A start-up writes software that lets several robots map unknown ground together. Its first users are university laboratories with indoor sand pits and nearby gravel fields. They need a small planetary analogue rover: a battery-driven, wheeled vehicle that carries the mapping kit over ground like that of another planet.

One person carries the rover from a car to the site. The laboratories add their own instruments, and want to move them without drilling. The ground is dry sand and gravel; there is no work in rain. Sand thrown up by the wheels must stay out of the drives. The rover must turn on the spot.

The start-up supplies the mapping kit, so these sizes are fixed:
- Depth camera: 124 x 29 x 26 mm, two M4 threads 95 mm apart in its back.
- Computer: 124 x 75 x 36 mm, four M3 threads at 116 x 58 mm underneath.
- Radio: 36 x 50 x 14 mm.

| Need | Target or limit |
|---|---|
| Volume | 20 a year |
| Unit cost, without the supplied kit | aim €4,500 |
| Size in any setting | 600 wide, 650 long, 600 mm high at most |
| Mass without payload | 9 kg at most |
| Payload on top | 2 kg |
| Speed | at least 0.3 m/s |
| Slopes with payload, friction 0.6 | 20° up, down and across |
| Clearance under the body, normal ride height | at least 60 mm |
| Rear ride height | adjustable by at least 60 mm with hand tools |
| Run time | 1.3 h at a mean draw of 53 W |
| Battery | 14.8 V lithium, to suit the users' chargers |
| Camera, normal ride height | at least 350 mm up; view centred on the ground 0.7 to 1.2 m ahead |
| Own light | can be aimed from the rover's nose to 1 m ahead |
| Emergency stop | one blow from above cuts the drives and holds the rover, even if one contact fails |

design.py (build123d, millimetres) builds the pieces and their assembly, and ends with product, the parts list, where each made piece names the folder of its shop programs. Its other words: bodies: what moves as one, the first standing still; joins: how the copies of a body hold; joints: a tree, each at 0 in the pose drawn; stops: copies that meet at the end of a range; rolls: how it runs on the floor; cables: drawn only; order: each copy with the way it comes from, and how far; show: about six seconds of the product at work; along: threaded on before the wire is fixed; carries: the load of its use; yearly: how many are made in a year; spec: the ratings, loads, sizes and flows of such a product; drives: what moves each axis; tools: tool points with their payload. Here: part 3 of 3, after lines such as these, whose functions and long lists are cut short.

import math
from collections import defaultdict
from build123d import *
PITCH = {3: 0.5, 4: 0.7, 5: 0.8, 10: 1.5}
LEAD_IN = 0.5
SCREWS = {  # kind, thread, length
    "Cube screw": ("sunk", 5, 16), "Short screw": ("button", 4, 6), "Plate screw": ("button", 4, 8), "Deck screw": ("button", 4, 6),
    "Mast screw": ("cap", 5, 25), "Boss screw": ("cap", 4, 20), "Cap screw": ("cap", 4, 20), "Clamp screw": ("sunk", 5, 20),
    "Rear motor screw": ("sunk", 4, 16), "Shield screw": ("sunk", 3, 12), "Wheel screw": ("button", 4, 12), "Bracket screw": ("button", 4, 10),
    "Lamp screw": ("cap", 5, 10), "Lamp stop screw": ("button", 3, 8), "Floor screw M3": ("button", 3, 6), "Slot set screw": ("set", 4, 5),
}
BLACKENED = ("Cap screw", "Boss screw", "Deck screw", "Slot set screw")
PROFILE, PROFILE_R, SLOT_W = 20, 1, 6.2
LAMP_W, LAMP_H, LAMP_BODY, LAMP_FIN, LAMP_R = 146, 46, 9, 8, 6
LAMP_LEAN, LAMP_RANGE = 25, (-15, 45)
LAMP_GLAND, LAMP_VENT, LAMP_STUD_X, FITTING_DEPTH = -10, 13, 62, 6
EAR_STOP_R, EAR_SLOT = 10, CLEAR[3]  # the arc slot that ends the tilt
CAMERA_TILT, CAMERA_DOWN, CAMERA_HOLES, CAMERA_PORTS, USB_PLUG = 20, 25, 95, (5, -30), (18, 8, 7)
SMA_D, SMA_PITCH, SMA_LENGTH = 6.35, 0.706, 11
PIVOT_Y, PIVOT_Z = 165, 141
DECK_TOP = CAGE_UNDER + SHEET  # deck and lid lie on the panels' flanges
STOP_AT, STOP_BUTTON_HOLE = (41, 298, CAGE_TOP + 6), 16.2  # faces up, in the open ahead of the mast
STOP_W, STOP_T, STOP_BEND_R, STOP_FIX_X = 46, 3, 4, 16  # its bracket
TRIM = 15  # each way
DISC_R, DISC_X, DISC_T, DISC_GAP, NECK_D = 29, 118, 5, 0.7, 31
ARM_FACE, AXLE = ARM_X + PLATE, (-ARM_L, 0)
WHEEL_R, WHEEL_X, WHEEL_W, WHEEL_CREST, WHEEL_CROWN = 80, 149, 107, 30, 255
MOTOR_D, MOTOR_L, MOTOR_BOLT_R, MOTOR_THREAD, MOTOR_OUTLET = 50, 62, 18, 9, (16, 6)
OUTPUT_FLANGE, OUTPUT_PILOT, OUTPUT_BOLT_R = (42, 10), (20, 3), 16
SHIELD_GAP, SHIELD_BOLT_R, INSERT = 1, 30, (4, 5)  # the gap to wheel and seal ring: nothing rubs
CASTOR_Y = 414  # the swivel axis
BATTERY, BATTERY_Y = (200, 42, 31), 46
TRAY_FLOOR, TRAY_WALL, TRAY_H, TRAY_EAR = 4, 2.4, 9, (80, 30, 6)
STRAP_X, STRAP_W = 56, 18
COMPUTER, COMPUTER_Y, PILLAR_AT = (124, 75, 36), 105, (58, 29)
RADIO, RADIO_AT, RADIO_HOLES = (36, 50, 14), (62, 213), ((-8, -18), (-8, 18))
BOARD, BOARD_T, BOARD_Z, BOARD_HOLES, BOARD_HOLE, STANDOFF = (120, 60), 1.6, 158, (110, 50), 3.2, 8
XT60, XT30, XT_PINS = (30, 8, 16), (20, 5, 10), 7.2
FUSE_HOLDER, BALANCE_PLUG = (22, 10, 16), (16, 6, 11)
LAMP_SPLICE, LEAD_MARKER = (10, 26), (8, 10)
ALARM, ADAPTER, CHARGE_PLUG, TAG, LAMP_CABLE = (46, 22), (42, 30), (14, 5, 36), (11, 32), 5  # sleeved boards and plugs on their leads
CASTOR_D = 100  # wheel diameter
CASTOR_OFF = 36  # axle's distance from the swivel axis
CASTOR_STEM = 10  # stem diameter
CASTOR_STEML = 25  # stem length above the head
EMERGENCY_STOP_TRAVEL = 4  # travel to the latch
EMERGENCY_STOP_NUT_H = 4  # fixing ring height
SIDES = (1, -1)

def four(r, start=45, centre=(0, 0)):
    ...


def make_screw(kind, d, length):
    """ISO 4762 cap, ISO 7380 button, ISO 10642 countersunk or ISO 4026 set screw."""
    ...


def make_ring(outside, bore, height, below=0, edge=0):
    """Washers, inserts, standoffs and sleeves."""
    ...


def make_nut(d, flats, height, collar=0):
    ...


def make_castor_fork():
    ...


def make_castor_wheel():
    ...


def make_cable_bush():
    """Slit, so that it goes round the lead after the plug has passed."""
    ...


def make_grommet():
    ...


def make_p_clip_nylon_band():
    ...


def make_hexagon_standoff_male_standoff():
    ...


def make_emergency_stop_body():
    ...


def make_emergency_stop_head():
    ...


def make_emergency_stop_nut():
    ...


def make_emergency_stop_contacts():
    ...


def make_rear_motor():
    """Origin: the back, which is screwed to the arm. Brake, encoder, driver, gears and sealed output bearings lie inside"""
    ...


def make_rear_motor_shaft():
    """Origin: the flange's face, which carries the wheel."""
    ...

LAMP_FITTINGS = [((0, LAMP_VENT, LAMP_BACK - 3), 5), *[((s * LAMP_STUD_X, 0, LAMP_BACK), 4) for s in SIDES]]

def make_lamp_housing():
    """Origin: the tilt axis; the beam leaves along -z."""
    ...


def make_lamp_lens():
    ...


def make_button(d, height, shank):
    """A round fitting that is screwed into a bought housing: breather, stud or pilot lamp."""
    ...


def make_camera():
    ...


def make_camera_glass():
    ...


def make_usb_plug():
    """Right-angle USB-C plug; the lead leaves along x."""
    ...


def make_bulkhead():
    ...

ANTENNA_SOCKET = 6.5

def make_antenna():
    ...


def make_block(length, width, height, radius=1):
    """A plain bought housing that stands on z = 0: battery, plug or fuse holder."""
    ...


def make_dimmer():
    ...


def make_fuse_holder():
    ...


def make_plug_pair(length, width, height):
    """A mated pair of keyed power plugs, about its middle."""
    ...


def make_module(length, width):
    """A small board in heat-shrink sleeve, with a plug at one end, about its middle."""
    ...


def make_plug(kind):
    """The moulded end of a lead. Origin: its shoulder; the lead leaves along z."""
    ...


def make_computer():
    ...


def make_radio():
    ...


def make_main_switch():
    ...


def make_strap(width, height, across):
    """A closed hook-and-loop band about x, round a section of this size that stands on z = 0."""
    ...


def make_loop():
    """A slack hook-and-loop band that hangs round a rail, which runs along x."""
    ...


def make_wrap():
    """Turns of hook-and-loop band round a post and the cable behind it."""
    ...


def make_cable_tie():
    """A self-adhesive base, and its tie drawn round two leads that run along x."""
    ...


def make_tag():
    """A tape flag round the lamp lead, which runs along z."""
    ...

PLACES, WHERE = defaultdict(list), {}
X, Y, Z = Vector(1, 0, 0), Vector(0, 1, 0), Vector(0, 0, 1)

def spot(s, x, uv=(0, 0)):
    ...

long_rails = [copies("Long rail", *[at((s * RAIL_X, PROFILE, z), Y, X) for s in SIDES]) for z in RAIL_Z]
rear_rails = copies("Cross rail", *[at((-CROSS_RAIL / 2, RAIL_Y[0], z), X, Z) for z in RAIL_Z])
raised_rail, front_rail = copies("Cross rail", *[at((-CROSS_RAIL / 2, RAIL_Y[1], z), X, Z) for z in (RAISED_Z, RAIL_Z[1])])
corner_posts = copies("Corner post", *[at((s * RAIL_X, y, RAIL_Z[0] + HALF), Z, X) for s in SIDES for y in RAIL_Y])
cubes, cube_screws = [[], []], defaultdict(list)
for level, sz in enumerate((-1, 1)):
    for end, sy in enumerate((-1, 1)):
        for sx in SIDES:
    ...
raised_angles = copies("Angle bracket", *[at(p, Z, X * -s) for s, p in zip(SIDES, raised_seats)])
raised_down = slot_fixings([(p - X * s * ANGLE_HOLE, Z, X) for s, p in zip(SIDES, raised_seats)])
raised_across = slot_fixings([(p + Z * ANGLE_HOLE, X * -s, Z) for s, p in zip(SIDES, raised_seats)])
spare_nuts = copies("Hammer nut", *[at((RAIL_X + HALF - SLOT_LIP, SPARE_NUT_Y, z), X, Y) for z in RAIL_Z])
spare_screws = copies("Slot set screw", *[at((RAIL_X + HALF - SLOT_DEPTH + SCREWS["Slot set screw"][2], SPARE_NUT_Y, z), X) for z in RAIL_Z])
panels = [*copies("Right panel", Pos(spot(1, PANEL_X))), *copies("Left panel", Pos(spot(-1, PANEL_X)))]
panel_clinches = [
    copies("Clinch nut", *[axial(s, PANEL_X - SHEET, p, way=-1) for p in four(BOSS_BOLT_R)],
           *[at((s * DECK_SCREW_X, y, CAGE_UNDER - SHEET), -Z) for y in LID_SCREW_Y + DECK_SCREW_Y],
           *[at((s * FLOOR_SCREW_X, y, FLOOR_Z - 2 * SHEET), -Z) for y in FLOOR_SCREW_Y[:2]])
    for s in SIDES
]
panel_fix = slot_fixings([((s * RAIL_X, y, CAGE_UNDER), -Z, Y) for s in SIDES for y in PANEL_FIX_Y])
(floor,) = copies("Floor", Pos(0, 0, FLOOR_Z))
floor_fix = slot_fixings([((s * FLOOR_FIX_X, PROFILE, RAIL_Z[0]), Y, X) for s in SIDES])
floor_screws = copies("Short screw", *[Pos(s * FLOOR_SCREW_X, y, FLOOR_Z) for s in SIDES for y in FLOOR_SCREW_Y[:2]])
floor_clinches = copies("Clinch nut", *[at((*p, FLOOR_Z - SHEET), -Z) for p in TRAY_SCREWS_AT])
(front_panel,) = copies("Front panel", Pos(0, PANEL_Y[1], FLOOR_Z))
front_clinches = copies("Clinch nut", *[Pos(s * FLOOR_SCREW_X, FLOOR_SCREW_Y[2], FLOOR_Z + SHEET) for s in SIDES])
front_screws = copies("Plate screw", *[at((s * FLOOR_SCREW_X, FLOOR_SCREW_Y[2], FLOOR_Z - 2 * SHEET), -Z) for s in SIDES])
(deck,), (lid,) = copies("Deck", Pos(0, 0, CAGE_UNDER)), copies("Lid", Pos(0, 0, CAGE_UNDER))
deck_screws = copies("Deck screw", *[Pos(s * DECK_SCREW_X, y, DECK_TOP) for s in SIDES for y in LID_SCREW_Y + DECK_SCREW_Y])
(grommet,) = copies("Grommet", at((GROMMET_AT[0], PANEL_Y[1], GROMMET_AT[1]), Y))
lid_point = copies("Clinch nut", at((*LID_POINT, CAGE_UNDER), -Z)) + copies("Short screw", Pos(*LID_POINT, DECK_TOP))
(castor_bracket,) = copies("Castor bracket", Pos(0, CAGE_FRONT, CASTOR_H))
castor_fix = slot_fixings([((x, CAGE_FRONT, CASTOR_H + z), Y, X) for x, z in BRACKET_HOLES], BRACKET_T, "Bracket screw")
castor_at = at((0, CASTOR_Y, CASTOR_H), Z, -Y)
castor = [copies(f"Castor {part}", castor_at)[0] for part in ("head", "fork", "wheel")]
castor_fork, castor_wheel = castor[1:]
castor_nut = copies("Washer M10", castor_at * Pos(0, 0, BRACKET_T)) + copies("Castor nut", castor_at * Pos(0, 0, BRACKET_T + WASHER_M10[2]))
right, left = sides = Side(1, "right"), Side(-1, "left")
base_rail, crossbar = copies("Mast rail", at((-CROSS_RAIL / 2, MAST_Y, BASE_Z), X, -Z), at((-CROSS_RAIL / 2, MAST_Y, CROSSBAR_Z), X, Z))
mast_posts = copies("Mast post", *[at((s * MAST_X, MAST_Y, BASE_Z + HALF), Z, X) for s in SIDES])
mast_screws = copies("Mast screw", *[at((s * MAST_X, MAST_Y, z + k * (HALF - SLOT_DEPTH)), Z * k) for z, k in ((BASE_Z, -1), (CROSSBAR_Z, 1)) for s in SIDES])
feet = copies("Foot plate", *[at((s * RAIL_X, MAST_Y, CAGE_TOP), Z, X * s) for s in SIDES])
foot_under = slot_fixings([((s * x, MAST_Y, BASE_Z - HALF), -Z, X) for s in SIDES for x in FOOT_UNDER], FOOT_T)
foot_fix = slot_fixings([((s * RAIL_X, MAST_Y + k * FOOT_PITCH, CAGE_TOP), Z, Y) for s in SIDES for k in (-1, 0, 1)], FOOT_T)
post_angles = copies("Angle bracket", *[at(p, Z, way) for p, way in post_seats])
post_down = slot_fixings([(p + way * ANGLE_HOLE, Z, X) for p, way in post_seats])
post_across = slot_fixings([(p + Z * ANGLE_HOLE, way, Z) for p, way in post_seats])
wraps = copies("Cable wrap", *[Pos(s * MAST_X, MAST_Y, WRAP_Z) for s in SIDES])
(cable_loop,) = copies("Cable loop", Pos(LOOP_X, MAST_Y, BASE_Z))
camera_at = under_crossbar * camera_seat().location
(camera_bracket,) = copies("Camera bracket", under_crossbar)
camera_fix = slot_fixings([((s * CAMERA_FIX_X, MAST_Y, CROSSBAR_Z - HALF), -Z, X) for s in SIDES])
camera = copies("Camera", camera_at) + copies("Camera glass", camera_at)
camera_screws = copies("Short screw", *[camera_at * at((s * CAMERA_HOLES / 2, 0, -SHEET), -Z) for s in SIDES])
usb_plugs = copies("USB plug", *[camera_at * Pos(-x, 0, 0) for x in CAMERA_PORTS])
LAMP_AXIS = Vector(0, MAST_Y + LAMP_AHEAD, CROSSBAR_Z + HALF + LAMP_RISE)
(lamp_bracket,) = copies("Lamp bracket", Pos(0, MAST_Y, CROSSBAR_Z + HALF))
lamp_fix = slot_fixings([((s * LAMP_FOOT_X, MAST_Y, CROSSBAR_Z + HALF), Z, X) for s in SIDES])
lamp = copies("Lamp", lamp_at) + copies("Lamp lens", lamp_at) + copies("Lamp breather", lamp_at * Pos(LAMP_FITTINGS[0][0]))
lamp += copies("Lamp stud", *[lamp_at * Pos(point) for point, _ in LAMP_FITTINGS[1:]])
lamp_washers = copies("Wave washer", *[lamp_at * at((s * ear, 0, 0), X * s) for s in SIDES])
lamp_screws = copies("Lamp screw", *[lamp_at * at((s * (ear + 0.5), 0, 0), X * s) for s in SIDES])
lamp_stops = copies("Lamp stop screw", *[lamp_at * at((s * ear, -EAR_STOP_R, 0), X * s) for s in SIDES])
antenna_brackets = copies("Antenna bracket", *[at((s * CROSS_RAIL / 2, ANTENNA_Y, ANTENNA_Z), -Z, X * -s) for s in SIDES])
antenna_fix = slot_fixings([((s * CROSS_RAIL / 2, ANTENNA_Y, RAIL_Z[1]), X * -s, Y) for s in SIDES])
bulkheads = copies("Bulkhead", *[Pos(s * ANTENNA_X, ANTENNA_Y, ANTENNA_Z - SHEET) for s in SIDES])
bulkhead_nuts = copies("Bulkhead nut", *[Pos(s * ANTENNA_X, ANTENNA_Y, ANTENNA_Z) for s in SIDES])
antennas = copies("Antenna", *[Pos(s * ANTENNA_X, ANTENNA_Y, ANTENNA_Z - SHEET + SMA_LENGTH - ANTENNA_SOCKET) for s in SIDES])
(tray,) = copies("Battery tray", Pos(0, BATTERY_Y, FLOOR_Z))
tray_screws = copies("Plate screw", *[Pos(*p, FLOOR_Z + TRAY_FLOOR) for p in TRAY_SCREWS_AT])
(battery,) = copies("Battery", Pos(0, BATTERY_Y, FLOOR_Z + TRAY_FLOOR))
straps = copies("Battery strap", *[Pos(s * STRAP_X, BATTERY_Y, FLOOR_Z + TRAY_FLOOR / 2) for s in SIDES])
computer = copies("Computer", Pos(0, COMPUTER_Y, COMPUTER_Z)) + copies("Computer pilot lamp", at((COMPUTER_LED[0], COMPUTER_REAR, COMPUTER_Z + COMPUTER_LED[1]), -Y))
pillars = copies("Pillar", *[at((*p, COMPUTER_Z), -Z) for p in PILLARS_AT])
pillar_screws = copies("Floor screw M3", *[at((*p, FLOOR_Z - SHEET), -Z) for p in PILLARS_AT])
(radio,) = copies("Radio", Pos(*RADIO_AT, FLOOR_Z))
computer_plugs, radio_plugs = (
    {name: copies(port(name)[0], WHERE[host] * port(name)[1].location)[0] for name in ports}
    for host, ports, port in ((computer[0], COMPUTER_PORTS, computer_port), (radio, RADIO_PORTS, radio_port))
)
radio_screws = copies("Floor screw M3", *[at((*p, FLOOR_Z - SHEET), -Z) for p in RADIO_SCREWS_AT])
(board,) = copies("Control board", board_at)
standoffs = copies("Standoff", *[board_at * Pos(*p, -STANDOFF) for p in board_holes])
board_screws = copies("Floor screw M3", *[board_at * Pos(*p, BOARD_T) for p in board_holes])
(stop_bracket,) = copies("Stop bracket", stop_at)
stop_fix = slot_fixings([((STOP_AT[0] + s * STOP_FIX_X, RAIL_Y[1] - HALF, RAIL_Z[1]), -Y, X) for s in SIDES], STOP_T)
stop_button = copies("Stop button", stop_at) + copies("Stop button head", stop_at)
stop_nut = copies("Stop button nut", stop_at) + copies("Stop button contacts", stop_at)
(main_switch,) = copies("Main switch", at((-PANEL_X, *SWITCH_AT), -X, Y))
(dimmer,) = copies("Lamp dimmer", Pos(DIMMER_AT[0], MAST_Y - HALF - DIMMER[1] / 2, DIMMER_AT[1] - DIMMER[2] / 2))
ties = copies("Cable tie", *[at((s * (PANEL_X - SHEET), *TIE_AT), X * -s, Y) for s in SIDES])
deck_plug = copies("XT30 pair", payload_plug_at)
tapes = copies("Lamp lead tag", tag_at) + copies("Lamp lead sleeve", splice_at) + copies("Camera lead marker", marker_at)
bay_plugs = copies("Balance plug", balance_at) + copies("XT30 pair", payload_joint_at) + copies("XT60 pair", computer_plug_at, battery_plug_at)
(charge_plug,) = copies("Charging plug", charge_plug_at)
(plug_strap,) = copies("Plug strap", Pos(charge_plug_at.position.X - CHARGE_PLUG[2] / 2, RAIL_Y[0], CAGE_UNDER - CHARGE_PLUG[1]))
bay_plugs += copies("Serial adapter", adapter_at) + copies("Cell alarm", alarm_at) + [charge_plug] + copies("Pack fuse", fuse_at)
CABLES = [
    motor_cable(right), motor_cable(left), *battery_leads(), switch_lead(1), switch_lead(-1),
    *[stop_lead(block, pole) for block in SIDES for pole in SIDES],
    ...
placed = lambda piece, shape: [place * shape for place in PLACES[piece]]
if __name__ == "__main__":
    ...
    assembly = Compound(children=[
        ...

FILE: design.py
        *placed("Castor fork", make_castor_fork()),  # Castor fork
        *placed("Castor wheel", make_castor_wheel()),  # Castor wheel
        *placed("Grommet", make_grommet()),  # Grommet
        *placed("Cable bush", make_cable_bush()),  # Cable bush
        *placed("Castor nut", make_nut(CASTOR_STEM, 16, 8.4, 11.4)),  # Castor nut
        *placed("Cable clip", make_p_clip_nylon_band()),  # Cable clip
        *placed("Pillar", make_hexagon_standoff_male_standoff()),  # Pillar
        *placed("Rear motor", make_rear_motor()),  # Rear motor
        *placed("Rear motor shaft", make_rear_motor_shaft()),  # Rear motor shaft
        *placed("Lamp", make_lamp_housing()),  # Lamp
        *placed("Lamp lens", make_lamp_lens()),  # Lamp lens
        *placed("Lamp breather", make_button(14, 4, 5)),  # Lamp breather
        *placed("Lamp stud", make_button(8, 3, 4)),  # Lamp stud
        *placed("Lamp dimmer", make_dimmer()),  # Lamp dimmer
        *placed("Camera", make_camera()),  # Camera
        *placed("Camera glass", make_camera_glass()),  # Camera glass
        *placed("USB plug", make_usb_plug()),  # USB plug
        *placed("Bulkhead", make_bulkhead()),  # Bulkhead
        *placed("Bulkhead nut", make_nut(SMA_D, 8, 2)),  # Bulkhead nut
        *placed("Antenna", make_antenna()),  # Antenna
        *placed("Battery", make_block(*BATTERY, 2)),  # Battery
        *placed("Battery strap", make_strap(BATTERY[1], BATTERY[2] + TRAY_FLOOR / 2, STRAP_W)),  # Battery strap
        *placed("Plug strap", make_strap(PROFILE, PROFILE + CHARGE_PLUG[1], STRAP_W)),  # Plug strap
        *placed("Cable loop", make_loop()),  # Cable loop
        *placed("Cable wrap", make_wrap()),  # Cable wrap
        *placed("Cable tie", make_cable_tie()),  # Cable tie
        *placed("Computer", make_computer()),  # Computer
        *placed("Computer pilot lamp", make_button(6, 2, 5)),  # Computer pilot lamp
        *placed("Radio", make_radio()),  # Radio
        *placed("Data plug", make_plug("Data plug")),  # Data plug
        *placed("Network plug", make_plug("Network plug")),  # Network plug
        *placed("Power plug", make_plug("Power plug")),  # Power plug
        *placed("Coaxial plug", make_plug("Coaxial plug")),  # Coaxial plug
        *placed("Stop button", make_emergency_stop_body()),  # Stop button
        *placed("Stop button head", make_emergency_stop_head()),  # Stop button head
        *placed("Stop button nut", make_emergency_stop_nut()),  # Stop button nut
        *placed("Stop button contacts", make_emergency_stop_contacts()),  # Stop button contacts
        *placed("Main switch", make_main_switch()),  # Main switch
        *placed("XT60 pair", make_plug_pair(*XT60)),  # XT60 pair
        *placed("XT30 pair", make_plug_pair(*XT30)),  # XT30 pair
        *placed("Cell alarm", make_module(*ALARM)),  # Cell alarm
        *placed("Serial adapter", make_module(*ADAPTER)),  # Serial adapter
        *placed("Charging plug", make_block(*CHARGE_PLUG)),  # Charging plug
        *placed("Balance plug", make_block(*BALANCE_PLUG)),  # Balance plug
        *placed("Pack fuse", make_fuse_holder()),  # Pack fuse
        *placed("Lamp lead tag", make_tag()),  # Lamp lead tag
        *placed("Lamp lead sleeve", make_ring(LAMP_SPLICE[0], LAMP_CABLE, LAMP_SPLICE[1], edge=2)),  # Lamp lead sleeve
        *placed("Camera lead marker", make_ring(LEAD_MARKER[0], 4, LEAD_MARKER[1], edge=LEAD_IN)),  # Camera lead marker
        *placed("Cube screw", make_screw(*SCREWS["Cube screw"])),  # Cube screw
        *placed("Short screw", make_screw(*SCREWS["Short screw"])),  # Short screw
        *placed("Plate screw", make_screw(*SCREWS["Plate screw"])),  # Plate screw
        *placed("Deck screw", make_screw(*SCREWS["Deck screw"])),  # Deck screw
        *placed("Mast screw", make_screw(*SCREWS["Mast screw"])),  # Mast screw
        *placed("Boss screw", make_screw(*SCREWS["Boss screw"])),  # Boss screw
        *placed("Cap screw", make_screw(*SCREWS["Cap screw"])),  # Cap screw
        *placed("Clamp screw", make_screw(*SCREWS["Clamp screw"])),  # Clamp screw
        *placed("Slot set screw", make_screw(*SCREWS["Slot set screw"])),  # Slot set screw
        *placed("Rear motor screw", make_screw(*SCREWS["Rear motor screw"])),  # Rear motor screw
        *placed("Shield screw", make_screw(*SCREWS["Shield screw"])),  # Shield screw
        *placed("Wheel screw", make_screw(*SCREWS["Wheel screw"])),  # Wheel screw
        *placed("Bracket screw", make_screw(*SCREWS["Bracket screw"])),  # Bracket screw
        *placed("Lamp screw", make_screw(*SCREWS["Lamp screw"])),  # Lamp screw
        *placed("Lamp stop screw", make_screw(*SCREWS["Lamp stop screw"])),  # Lamp stop screw
        *placed("Floor screw M3", make_screw(*SCREWS["Floor screw M3"])),  # Floor screw M3
    ])


# ================================================================ product
def made(name, material, finish):
    return {name: {"folder": name.lower().replace(" ", "_"), "material": material, "finish": finish}}


def bought(name, what, material=None, finish=None, grams=None, **more):
    details = {"material": material, "finish": finish, "grams": grams}
    return {name: {"bought": what, **{k: v for k, v in details.items() if v is not None}, **more}}


def thread(d, start, end, male=False, pitch=None):
    return {"male": male, "d": d, "pitch": pitch or PITCH[d], "from": list(start), "to": list(end)}


STANDARDS = {"cap": "ISO4762", "button": "ISO7380", "sunk": "ISO10642", "set": "ISO4026"}
EXTRUSION, BENT, MACHINED, STRONG = "aluminium 6063-T6", "aluminium 5052-H32", "aluminium 6061-T6", "aluminium 7075-T6"
REAR_MOTOR = ("sealed brushless planetary hub gear motor 50 mm, IP65, 100:1, 10-18 V, 45 rpm, 2.5 N m, 3.3 A peak, "
              "with output bearings, spring-applied brake, encoder and CAN driver")
FLOODLIGHT = "LED floodlight 10-30 V 18 W, IP67, die-cast housing"
DEPTH_CAMERA = "stereo depth camera with inertial unit, 124 mm, USB 5 V 3 W"
COMPUTER_UNIT = "fanless graphics computer 9-20 V 15 W"
STOP_UNIT = "emergency stop button 16 mm for panels to 3.5 mm, 30 mm head, twist release, 2 NC"
BULKHEAD_UNIT = "RP-SMA bulkhead socket with nut"
CASTOR_UNIT = "ball-bearing swivel castor with bolted axle, grey rubber tyre 100 x 32, stem M10 x 25, 80 kg"
PIECES = [
    *[made(n, EXTRUSION, "aluminium") for n in ("Long rail", "Cross rail", "Corner post", "Mast rail", "Mast post")],
    *[made(n, BENT, "aluminium") for n in ("Foot plate", "Angle bracket", "Camera bracket", "Stop bracket", "Floor")],
    *[made(n, BENT, "black paint") for n in ("Antenna bracket", "Lamp bracket", "Castor bracket")],
    *[made(n, BENT, "#b4b39c paint") for n in ("Right panel", "Left panel", "Front panel")],
    made("Deck", BENT, "#55565a paint"), made("Lid", BENT, "#707073 paint"),
    *[made(n, MACHINED, "aluminium") for n in ("Clamp ring", "Right arm", "Left arm")],
    made("Pivot cap", MACHINED, "black anodised"), made("Pivot boss", MACHINED, "black anodised"), made("Pivot shaft", STRONG, "aluminium"),
    made("Dust shield", "PA12", "#3c3e41 plastic"), made("Seal ring", "PA12", "#5a5c5f plastic"),
    made("Rear wheel", "PA12", "#6c6e72 plastic"), made("Battery tray", "PA12", "#55565a plastic"), made("Control board", "FR4", "green"),
    *[bought(n, f"{STANDARDS[kind]} M{d}x{length}", finish="blackened steel" if n in BLACKENED else "stainless steel") for n, (kind, d, length) in SCREWS.items()],
    *[bought(n, what) for n, what in (
        ("Seal screw", "TAPPING 2.9x9.5"), ("Washer M4", "ISO7089 M4"), ("Washer M10", "ISO7089 M10"), ("Wave washer", "DIN137 M5"),
        ("Clinch nut", "CLINCH M4"), ("Standoff", f"STANDOFF M3x{STANDOFF}"), ("Insert", f"INSERT M3x{INSERT[1]}"), ("Castor nut", "ISO7040 M10"),
    )],
    bought("Corner cube", "three-way corner cube for profile 20, slot 6", "aluminium", "#a4a6ad aluminium", 10),
    bought("Hammer nut", "hammer nut for profile 20, slot 6, M4, steel", "mild steel", "zinc steel", 1.2, threads=[thread(4, (0, 0, 1.3), (0, 0, -3.1))]),
    bought("Castor head", CASTOR_UNIT, "zinc steel", "zinc steel", 76, threads=[thread(CASTOR_STEM, (0, 0, 0), (0, 0, CASTOR_STEML), True)]),
    bought("Castor fork", CASTOR_UNIT, "zinc steel", "zinc steel", 155), bought("Castor wheel", CASTOR_UNIT, "rubber", "#8a909c rubber", 230),
    bought("Grommet", "rubber grommet for a 16 mm hole, 16 x 12, 2 mm panel", "rubber", "black rubber", 1.4, flexible=True),
    bought("Cable bush", "slit rubber cable bush for a 13 mm hole and a 4 mm lead", "rubber", "black rubber", 1.4),
    bought("Cable clip", "nylon P-clip 4 mm, 10 wide, M4, black", "pa6", "black plastic", 0.55, flexible=True),
    bought("Pillar", "male-female hexagon standoff M3 x 50 + 6, 5.5 across flats, brass", "brass", "brass", 11,
           threads=[thread(3, (0, 0, -0.75), (0, 0, -6), True), thread(3, (0, 0, 50), (0, 0, 44))]),
    bought("Rear motor", REAR_MOTOR, "aluminium", "black paint", 400, threads=[thread(4, (*p, 0), (*p, MOTOR_THREAD)) for p in four(MOTOR_BOLT_R)]),
    bought("Rear motor shaft", REAR_MOTOR, "aluminium", "aluminium", 50, threads=[thread(4, (*p, 0), (*p, -MOTOR_THREAD)) for p in four(OUTPUT_BOLT_R)]),
    bought("Lamp", FLOODLIGHT, "aluminium", "#26282c paint", 180, threads=[
        thread(d, (s * LAMP_W / 2, y, 0), (s * (LAMP_W / 2 - depth), y, 0)) for s in SIDES for d, y, depth in ((5, 0, 9), (3, -EAR_STOP_R, 7))
    ] + [thread(d, point, Vector(point) - Z * FITTING_DEPTH) for point, d in LAMP_FITTINGS]),
    bought("Lamp lens", FLOODLIGHT, "pc", "clear", 11),
    bought("Lamp breather", FLOODLIGHT, "pa6", "white plastic", 0.8, threads=[thread(5, (0, 0, 0), (0, 0, 1 - FITTING_DEPTH), True)]),
    bought("Lamp stud", FLOODLIGHT, "steel", "chrome", 1.5, threads=[thread(4, (0, 0, 0), (0, 0, 1 - FITTING_DEPTH), True)]),
    bought("Lamp dimmer", "in-line LED dimmer 12-24 V 3 A, self-adhesive", "abs", "#a5a5aa plastic", 14),
    bought("Camera", DEPTH_CAMERA, "aluminium", "aluminium", 105, threads=[thread(4, (s * CAMERA_HOLES / 2, 0, 0), (s * CAMERA_HOLES / 2, 0, 5)) for s in SIDES]),
    bought("Camera glass", DEPTH_CAMERA, "glass", "black plastic", 7),
    bought("USB plug", "right-angle USB-C plug of a moulded lead", "pvc", "black plastic", 3),
    bought("Bulkhead", BULKHEAD_UNIT, "brass", "brass", 3, threads=[thread(SMA_D, (0, 0, 0), (0, 0, SMA_LENGTH), True, SMA_PITCH)]),
    bought("Bulkhead nut", BULKHEAD_UNIT, "brass", "brass", 0.5, threads=[thread(SMA_D, (0, 0, 0), (0, 0, 2), False, SMA_PITCH)]),
    bought("Antenna", "dual-band blade antenna 2.4/5 GHz, RP-SMA", "abs", "#2c2d2f plastic", 26, threads=[thread(SMA_D, (0, 0, 0), (0, 0, ANTENNA_SOCKET), False, SMA_PITCH)]),
    bought("Battery", "lithium battery pack 4S 14.8 V 6 Ah with protection board and thermistor", "pvc", "#8c8d8a plastic", 600),
    bought("Plug strap", "hook-and-loop strap 18 mm", "fabric", "black fabric", 2.5),
    bought("Battery strap", "hook-and-loop strap 18 mm", "fabric", "black fabric", 4), bought("Cable loop", "hook-and-loop cable tie 18 mm", "fabric", "black fabric", 3),
    bought("Cable wrap", "hook-and-loop band 25 mm, wound", "fabric", "black fabric", 9),
    bought("Cable tie", "self-adhesive tie base 19 x 19 with its nylon tie", "pa6", "black plastic", 1.5),
    bought("Computer", COMPUTER_UNIT, "aluminium", "#1e1f24 paint", 290, threads=[
        thread(3, (s * PILLAR_AT[0], k * PILLAR_AT[1], 0), (s * PILLAR_AT[0], k * PILLAR_AT[1], 7)) for s in SIDES for k in SIDES]),
    bought("Computer pilot lamp", COMPUTER_UNIT, "pc", "#2a3cf0 plastic", 0.1),
    bought("Radio", "two-antenna mesh radio module 9-20 V 4 W", "aluminium", "aluminium", 40, threads=[thread(3, (*p, 0), (*p, 7)) for p in RADIO_HOLES]),
    bought("Data plug", "straight USB-C plug of a moulded lead", "pvc", "black plastic", 1.5), bought("Network plug", "RJ45 plug of a patch lead", "pc", "blue plastic", 2.5),
    bought("Power plug", "keyed two-pole plug XT30, 15 A", "pa6", "#e6b422 plastic", 1.2), bought("Coaxial plug", "MCX plug of an antenna lead", "brass", "brass", 2),
    bought("Stop button", STOP_UNIT, "pa6", "black plastic", 5, threads=[thread(16, (0, 0, -9.5), (0, 0, -0.5), True, 1)]),
    bought("Stop button head", STOP_UNIT, "pa6", "red plastic", 6),
    bought("Stop button nut", STOP_UNIT, "pa6", "grey plastic", 1.5, threads=[thread(16, (0, 0, -STOP_T - EMERGENCY_STOP_NUT_H), (0, 0, -STOP_T), False, 1)]),
    bought("Stop button contacts", STOP_UNIT, "pa6", "grey plastic", 5),
    bought("Main switch", "round rocker switch, hole 23, on-off, 16 A 250 V", "pa6", "black plastic", 8.5),
    bought("XT60 pair", "XT60 plug pair 30 A", "pa6", "#e6b422 plastic", 7), bought("XT30 pair", "XT30 plug pair 15 A", "pa6", "#e6b422 plastic", 2),
    bought("Cell alarm", "low-voltage cell alarm 4S, on its lead", "pvc", "#d9c9c9 plastic", 8),
    bought("Serial adapter", "USB serial adapter with 3.3 V logic, fed by USB, on its lead", "pvc", "#c9b8c4 plastic", 7),
    bought("Charging plug", "five-pole charging plug in its sleeve", "pa6", "#e8dcdc plastic", 3),
    bought("Balance plug", "five-pole balance plug pair", "pa6", "white plastic", 1.5),
    bought("Pack fuse", "in-line holder with cap and mini blade fuse 20 A 32 V", "pa6", "black plastic", 6),
    bought("Lamp lead tag", "cable flag tag", "pvc", "#ff4a2e plastic", 0.5),
    bought("Lamp lead sleeve", "self-fusing tape, wound over the lead's splice", "rubber", "black rubber", 1.5),
    bought("Camera lead marker", "marking tape, wound on the lead", "pvc", "white plastic", 0.4),
]


def fit(names, way=None, travel=30):
    """One step for each copy; without a way, it comes in along its own axis."""
    names = [names] if isinstance(names, str) else names
    return [{"put": [n], "from": list(way if way is not None else Plane(WHERE[n]).z_dir), "travel": travel} for n in names]


def together(names, way, travel=30):
    return [{"put": list(names), "from": list(way), "travel": travel}]


def along(names, *moves):
    """The moves lead from each copy's place outward."""
    return [{"put": [n], "path": [list(move) for move in moves]} for n in names]


def first(*names):
    return [{"put": list(names)}]


def group(name, steps, way, travel):
    return [{"group": name, "steps": steps}, *together([f"@{name}"], way, travel)]


def drop_in(nuts):
    """Hammer nuts go in through the slot's mouth and are turned a quarter."""
    seats = [Plane(WHERE[n]) for n in nuts]
    return [{"put": [n], "turn": {"at": list(p.origin), "axis": list(p.z_dir), "angle": 90}, "from": list(p.z_dir), "travel": 8} for n, p in zip(nuts, seats)]


def wound(names):
    return [{"put": [n], "in_place": "wound"} for n in names]


def pivot_steps(side):
    out = X * side.s
    pivot = first(side.boss) + fit([side.shaft, side.ring], travel=40) + fit(side.clamp_screws)
    return group(f"{side.name} pivot", pivot, out, 60) + fit(side.boss_screws)


def drive_steps(side):
    out, n = X * side.s, side.name
    arm = first(side.arm) + together([side.motor, side.output], out) + fit(side.motor_screws)
    arm += group(f"{n} shield", first(side.shield) + fit(side.inserts), out, 80) + fit(side.shield_screws + side.clip)
    wheel = first(side.wheel) + fit(side.seal) + fit(side.seal_screws)
    return (
        group(f"{n} arm", arm, out, 30) + fit([side.bush, side.cap]) + fit(side.cap_screws)
        + group(f"{n} wheel", wheel, out, 90) + fit(side.wheel_fix, travel=60)
    )

def ring_steps(level):
    way = Z if level else -Z
    return fit(cubes[level][:2], way) + fit(cube_screws["cross", level, 0]) + fit(long_rails[level], way) + fit(cubes[level][2:], way) + fit(cube_screws["long", level, 0] + cube_screws["long", level, 1])


MAST_STEPS = (
    first(base_rail) + fit(mast_posts, Z) + fit(crossbar, Z) + fit(mast_screws)
    + drop_in(foot_under[0] + post_down[0] + post_across[0] + camera_fix[0] + lamp_fix[0]) + fit(feet, -Z) + fit(foot_under[1])
    + fit(post_angles) + fit(post_down[1] + post_across[1], travel=15) + fit(camera_bracket, -Z) + fit(camera_fix[1])
    + together(camera, Plane(camera_at).z_dir, 50) + fit(camera_screws) + fit(usb_plugs, -Plane(camera_at).z_dir)
    + fit(lamp_bracket) + fit(lamp_fix[1]) + together(lamp, Z, 60) + fit(lamp_washers + lamp_screws + lamp_stops) + fit(dimmer, -Y)
)
ORDER = (
    # the cage, from the top down, with the chassis hung in it
    first(rear_rails[1]) + ring_steps(1) + drop_in(panel_fix[0])
    + [step for p, nuts in zip(panels, panel_clinches) for step in group(p.lower()[:-2], first(p) + fit(nuts, travel=10), -Z, 40)]
    + fit(panel_fix[1]) + fit(corner_posts, -Z) + fit(cube_screws["post", 1, 0] + cube_screws["post", 1, 1])
    + group("lower ring", first(rear_rails[0]) + ring_steps(0), -Z, 40) + fit(cube_screws["post", 0, 0] + cube_screws["post", 0, 1])
    + drop_in(floor_fix[0]) + group("floor", first(floor) + fit(floor_clinches), Z, 160) + fit(floor_fix[1] + floor_screws, travel=15)
    # pivots, front rails, castor, drives
    + pivot_steps(right) + pivot_steps(left) + drop_in(raised_across[0])
    + group("raised rail", first(raised_rail) + drop_in(raised_down[0]) + fit(raised_angles) + fit(raised_down[1]), Y, 40) + fit(raised_across[1], travel=15)
    + fit(front_rail, Z) + fit(cube_screws["cross", 1, 1]) + drop_in(castor_fix[0] + stop_fix[0] + spare_nuts) + fit(spare_screws)
    + group("castor", first(castor_bracket) + together(castor, -Z, 40) + fit(castor_nut), Y, 100) + fit(castor_fix[1])
    + drive_steps(right) + drive_steps(left)
    # mast; board, stop button, radio, computer, battery and covers go in after it, and so come out with it in place
    + drop_in(foot_fix[0]) + group("mast", MAST_STEPS, Z, 40) + fit(foot_fix[1], travel=15)
    + along([radio], Z * 100, Y * -50, Z * 40) + fit(radio_screws) + fit(radio_plugs.values(), travel=40) + fit(ties, travel=15)
    + fit(main_switch, travel=80)
    + [{"group": "front panel", "steps": first(front_panel) + fit(front_clinches + standoffs + [grommet]) + fit(board) + fit(board_screws)}]
    + along(["@front panel"], Y * 45, Z * 130) + fit(front_screws)
    + group("stop", first(stop_bracket) + together(stop_button, Z, 50) + fit(stop_nut, -Z, 35), Z, 60) + fit(stop_fix[1], travel=15)
    + fit(tray, Z, 130) + fit(tray_screws) + group("computer", first(*computer) + fit(pillars, -Z) + fit(computer_plugs.values()), Z, 130) + fit(pillar_screws)
    # the straps lie under the tray before it is screwed down, and are closed here
    + along([battery], Z * TRAY_H, Y * -80) + wound(straps) + along([deck], Y * -75, Z * 40)
    + group("lid", first(lid) + fit(lid_point), Z, 30) + fit(deck_screws) + wound([*wraps, cable_loop])
    # antennas, and what hangs on the leads
    + drop_in(antenna_fix[0]) + fit(antenna_brackets, Z) + fit(antenna_fix[1]) + along(bulkheads, Z * -36, Y * -45) + fit(bulkhead_nuts + antennas)
    + fit(bay_plugs, -Y, 70) + fit(deck_plug, Z) + wound([*tapes, plug_strap])
)

BODIES = {
    "frame": [rear_rails[0]], "castor fork": [castor_fork], "castor wheel": [castor_wheel],
    "lamp": lamp + lamp_washers + lamp_screws + lamp_stops, "stop button": stop_button[1:],
}
JOINS = [[n, p, "press"] for p, nuts in zip(panels, panel_clinches) for n in nuts] + [[n, floor, "press"] for n in floor_clinches]
JOINS += [[n, front_panel, "press"] for n in front_clinches + standoffs] + [[lid_point[0], lid, "press"], [grommet, front_panel, "snap"], [main_switch, panels[1], "snap"]]
JOINS += [[dimmer, mast_posts[0], "glue"]] + [[n, p, "glue"] for n, p in zip(ties, panels)]  # on their own adhesive pads
JOINS += [[lamp[1], lamp[0], "glue"], [camera[1], camera[0], "glue"]]  # lens and glass are fixed by their makers
# the bands close on themselves by hook and loop
JOINS += [[cable_loop, base_rail, "tie"]] + [[w, p, "tie"] for w, p in zip(wraps, mast_posts)] + [[n, held, "tie"] for n in straps for held in (battery, tray)]
JOINS += [[plug_strap, rear_rails[1], "tie"]]  # it presses the charging plug against the rail's underside
# the plugs are pushed in by hand, and held by their contacts' springs or a latch
JOINS += [[n, host, "press"] for host, plugs in ((camera[0], usb_plugs), (computer[0], computer_plugs.values()), (radio, radio_plugs.values())) for n in plugs]
JOINTS, DRIVES = [], []
for side in sides:
    arm, wheel = f"{side.name} arm", f"{side.name} rear wheel"
    BODIES[arm] = [
        side.shaft, side.ring, *side.clamp_screws, side.bush, side.arm, side.cap, *side.cap_screws, *side.clip,
        side.motor, *side.motor_screws, side.shield, *side.inserts, *side.shield_screws,
    ]
    BODIES[wheel] = [side.wheel, side.output, side.seal, *side.seal_screws, *side.wheel_fix]
    JOINS += [[n, side.shield, "press"] for n in side.inserts]  # knurled, and melted in
    JOINS += [[side.bush, side.shaft, "press"]]  # oversize as sold
    JOINTS += [
        # set by hand with the rover lifted; then the three clamp screws are drawn tight
        {"name": arm, "type": "hinge", "on": "frame", "moves": arm, "at": list(spot(side.s, DISC_X)), "axis": [1, 0, 0], "range": [-TRIM, TRIM],
         "holds_by": [side.shaft, side.boss], "lifted": True},
        {"name": wheel, "type": "hinge", "on": arm, "moves": wheel, "at": list(spot(side.s, WHEEL_X + WHEEL_CREST, AXLE)), "axis": [-1, 0, 0]},
    ]
    DRIVES += [{"joint": wheel, "by": [side.motor, side.output], "rated": 2.5, "peak": 5, "speed": 270, "brake": True}]
JOINTS += [
    # the rover steers by the speeds of its two drums, and the castor trails into the turn
    {"name": "castor swivel", "type": "hinge", "on": "frame", "moves": "castor fork", "at": list(castor_at.position), "axis": [0, 0, 1]},
    {"name": "castor wheel", "type": "hinge", "on": "castor fork", "moves": "castor wheel", "at": [0, CASTOR_Y - CASTOR_OFF, CASTOR_D / 2], "axis": [-1, 0, 0]},
    # the wave washers keep the lamp while it is aimed; then its two screws are drawn tight
    {"name": "lamp tilt", "type": "hinge", "on": "frame", "moves": "lamp", "at": list(LAMP_AXIS), "axis": [1, 0, 0], "range": list(LAMP_RANGE), "holds_by": [lamp_washers[0], lamp_bracket]},
    # spring, latch and twist release lie inside the bought button
    {"name": "stop button", "type": "slide", "on": "frame", "moves": "stop button", "at": list(STOP_AT), "axis": [0, 0, -1], "range": [0, EMERGENCY_STOP_TRAVEL], "holds_by": stop_button},
]

product = {
    "name": "Three-wheeled planetary analogue rover",
    "yearly": 20,
    "pieces": {name: entry for piece in PIECES for name, entry in piece.items()},
    "bodies": BODIES,
    "joins": JOINS,
    "joints": JOINTS,
    "stops": [
        *[{"joint": f"{side.name} arm", "at": end, "between": [side.clamp_screws[0], side.boss]} for side in sides for end in (-TRIM, TRIM)],
        *[{"joint": "lamp tilt", "at": end, "between": [lamp_stops[0], lamp_bracket]} for end in LAMP_RANGE],
    ],
    "drives": DRIVES,
    "tools": [{"on": deck, "at": [0, PIVOT_Y, DECK_TOP], "payload_kg": 2}],
    "carries": [{"on": [deck], "newtons": 20}],
    "rolls": {"along": [0, 1, 0], "wheels": [*[[f"{side.name} rear wheel", side.wheel] for side in sides], ["castor wheel", castor_wheel]]},
    "cables": CABLES,
    "order": ORDER,
    "show": [
        {"move": {"right arm": -12, "left arm": -12}, "seconds": 0.7},
        {"move": {"right arm": 0, "left arm": 0}, "seconds": 0.7},
        {"move": {"lamp tilt": 40}, "seconds": 0.8},
        {"light": True, "seconds": 0.4},
        {"move": {"roll": 450}, "seconds": 1.8},
        {"move": {"castor swivel": 180}, "seconds": 0.8},
        {"move": {"roll": 200}, "seconds": 1},
    ],
    "spec": {"grams": 8000, "size": [512, 516, 524], "volts": 14.8, "watts": 53, "run_hours": 1.3},
}
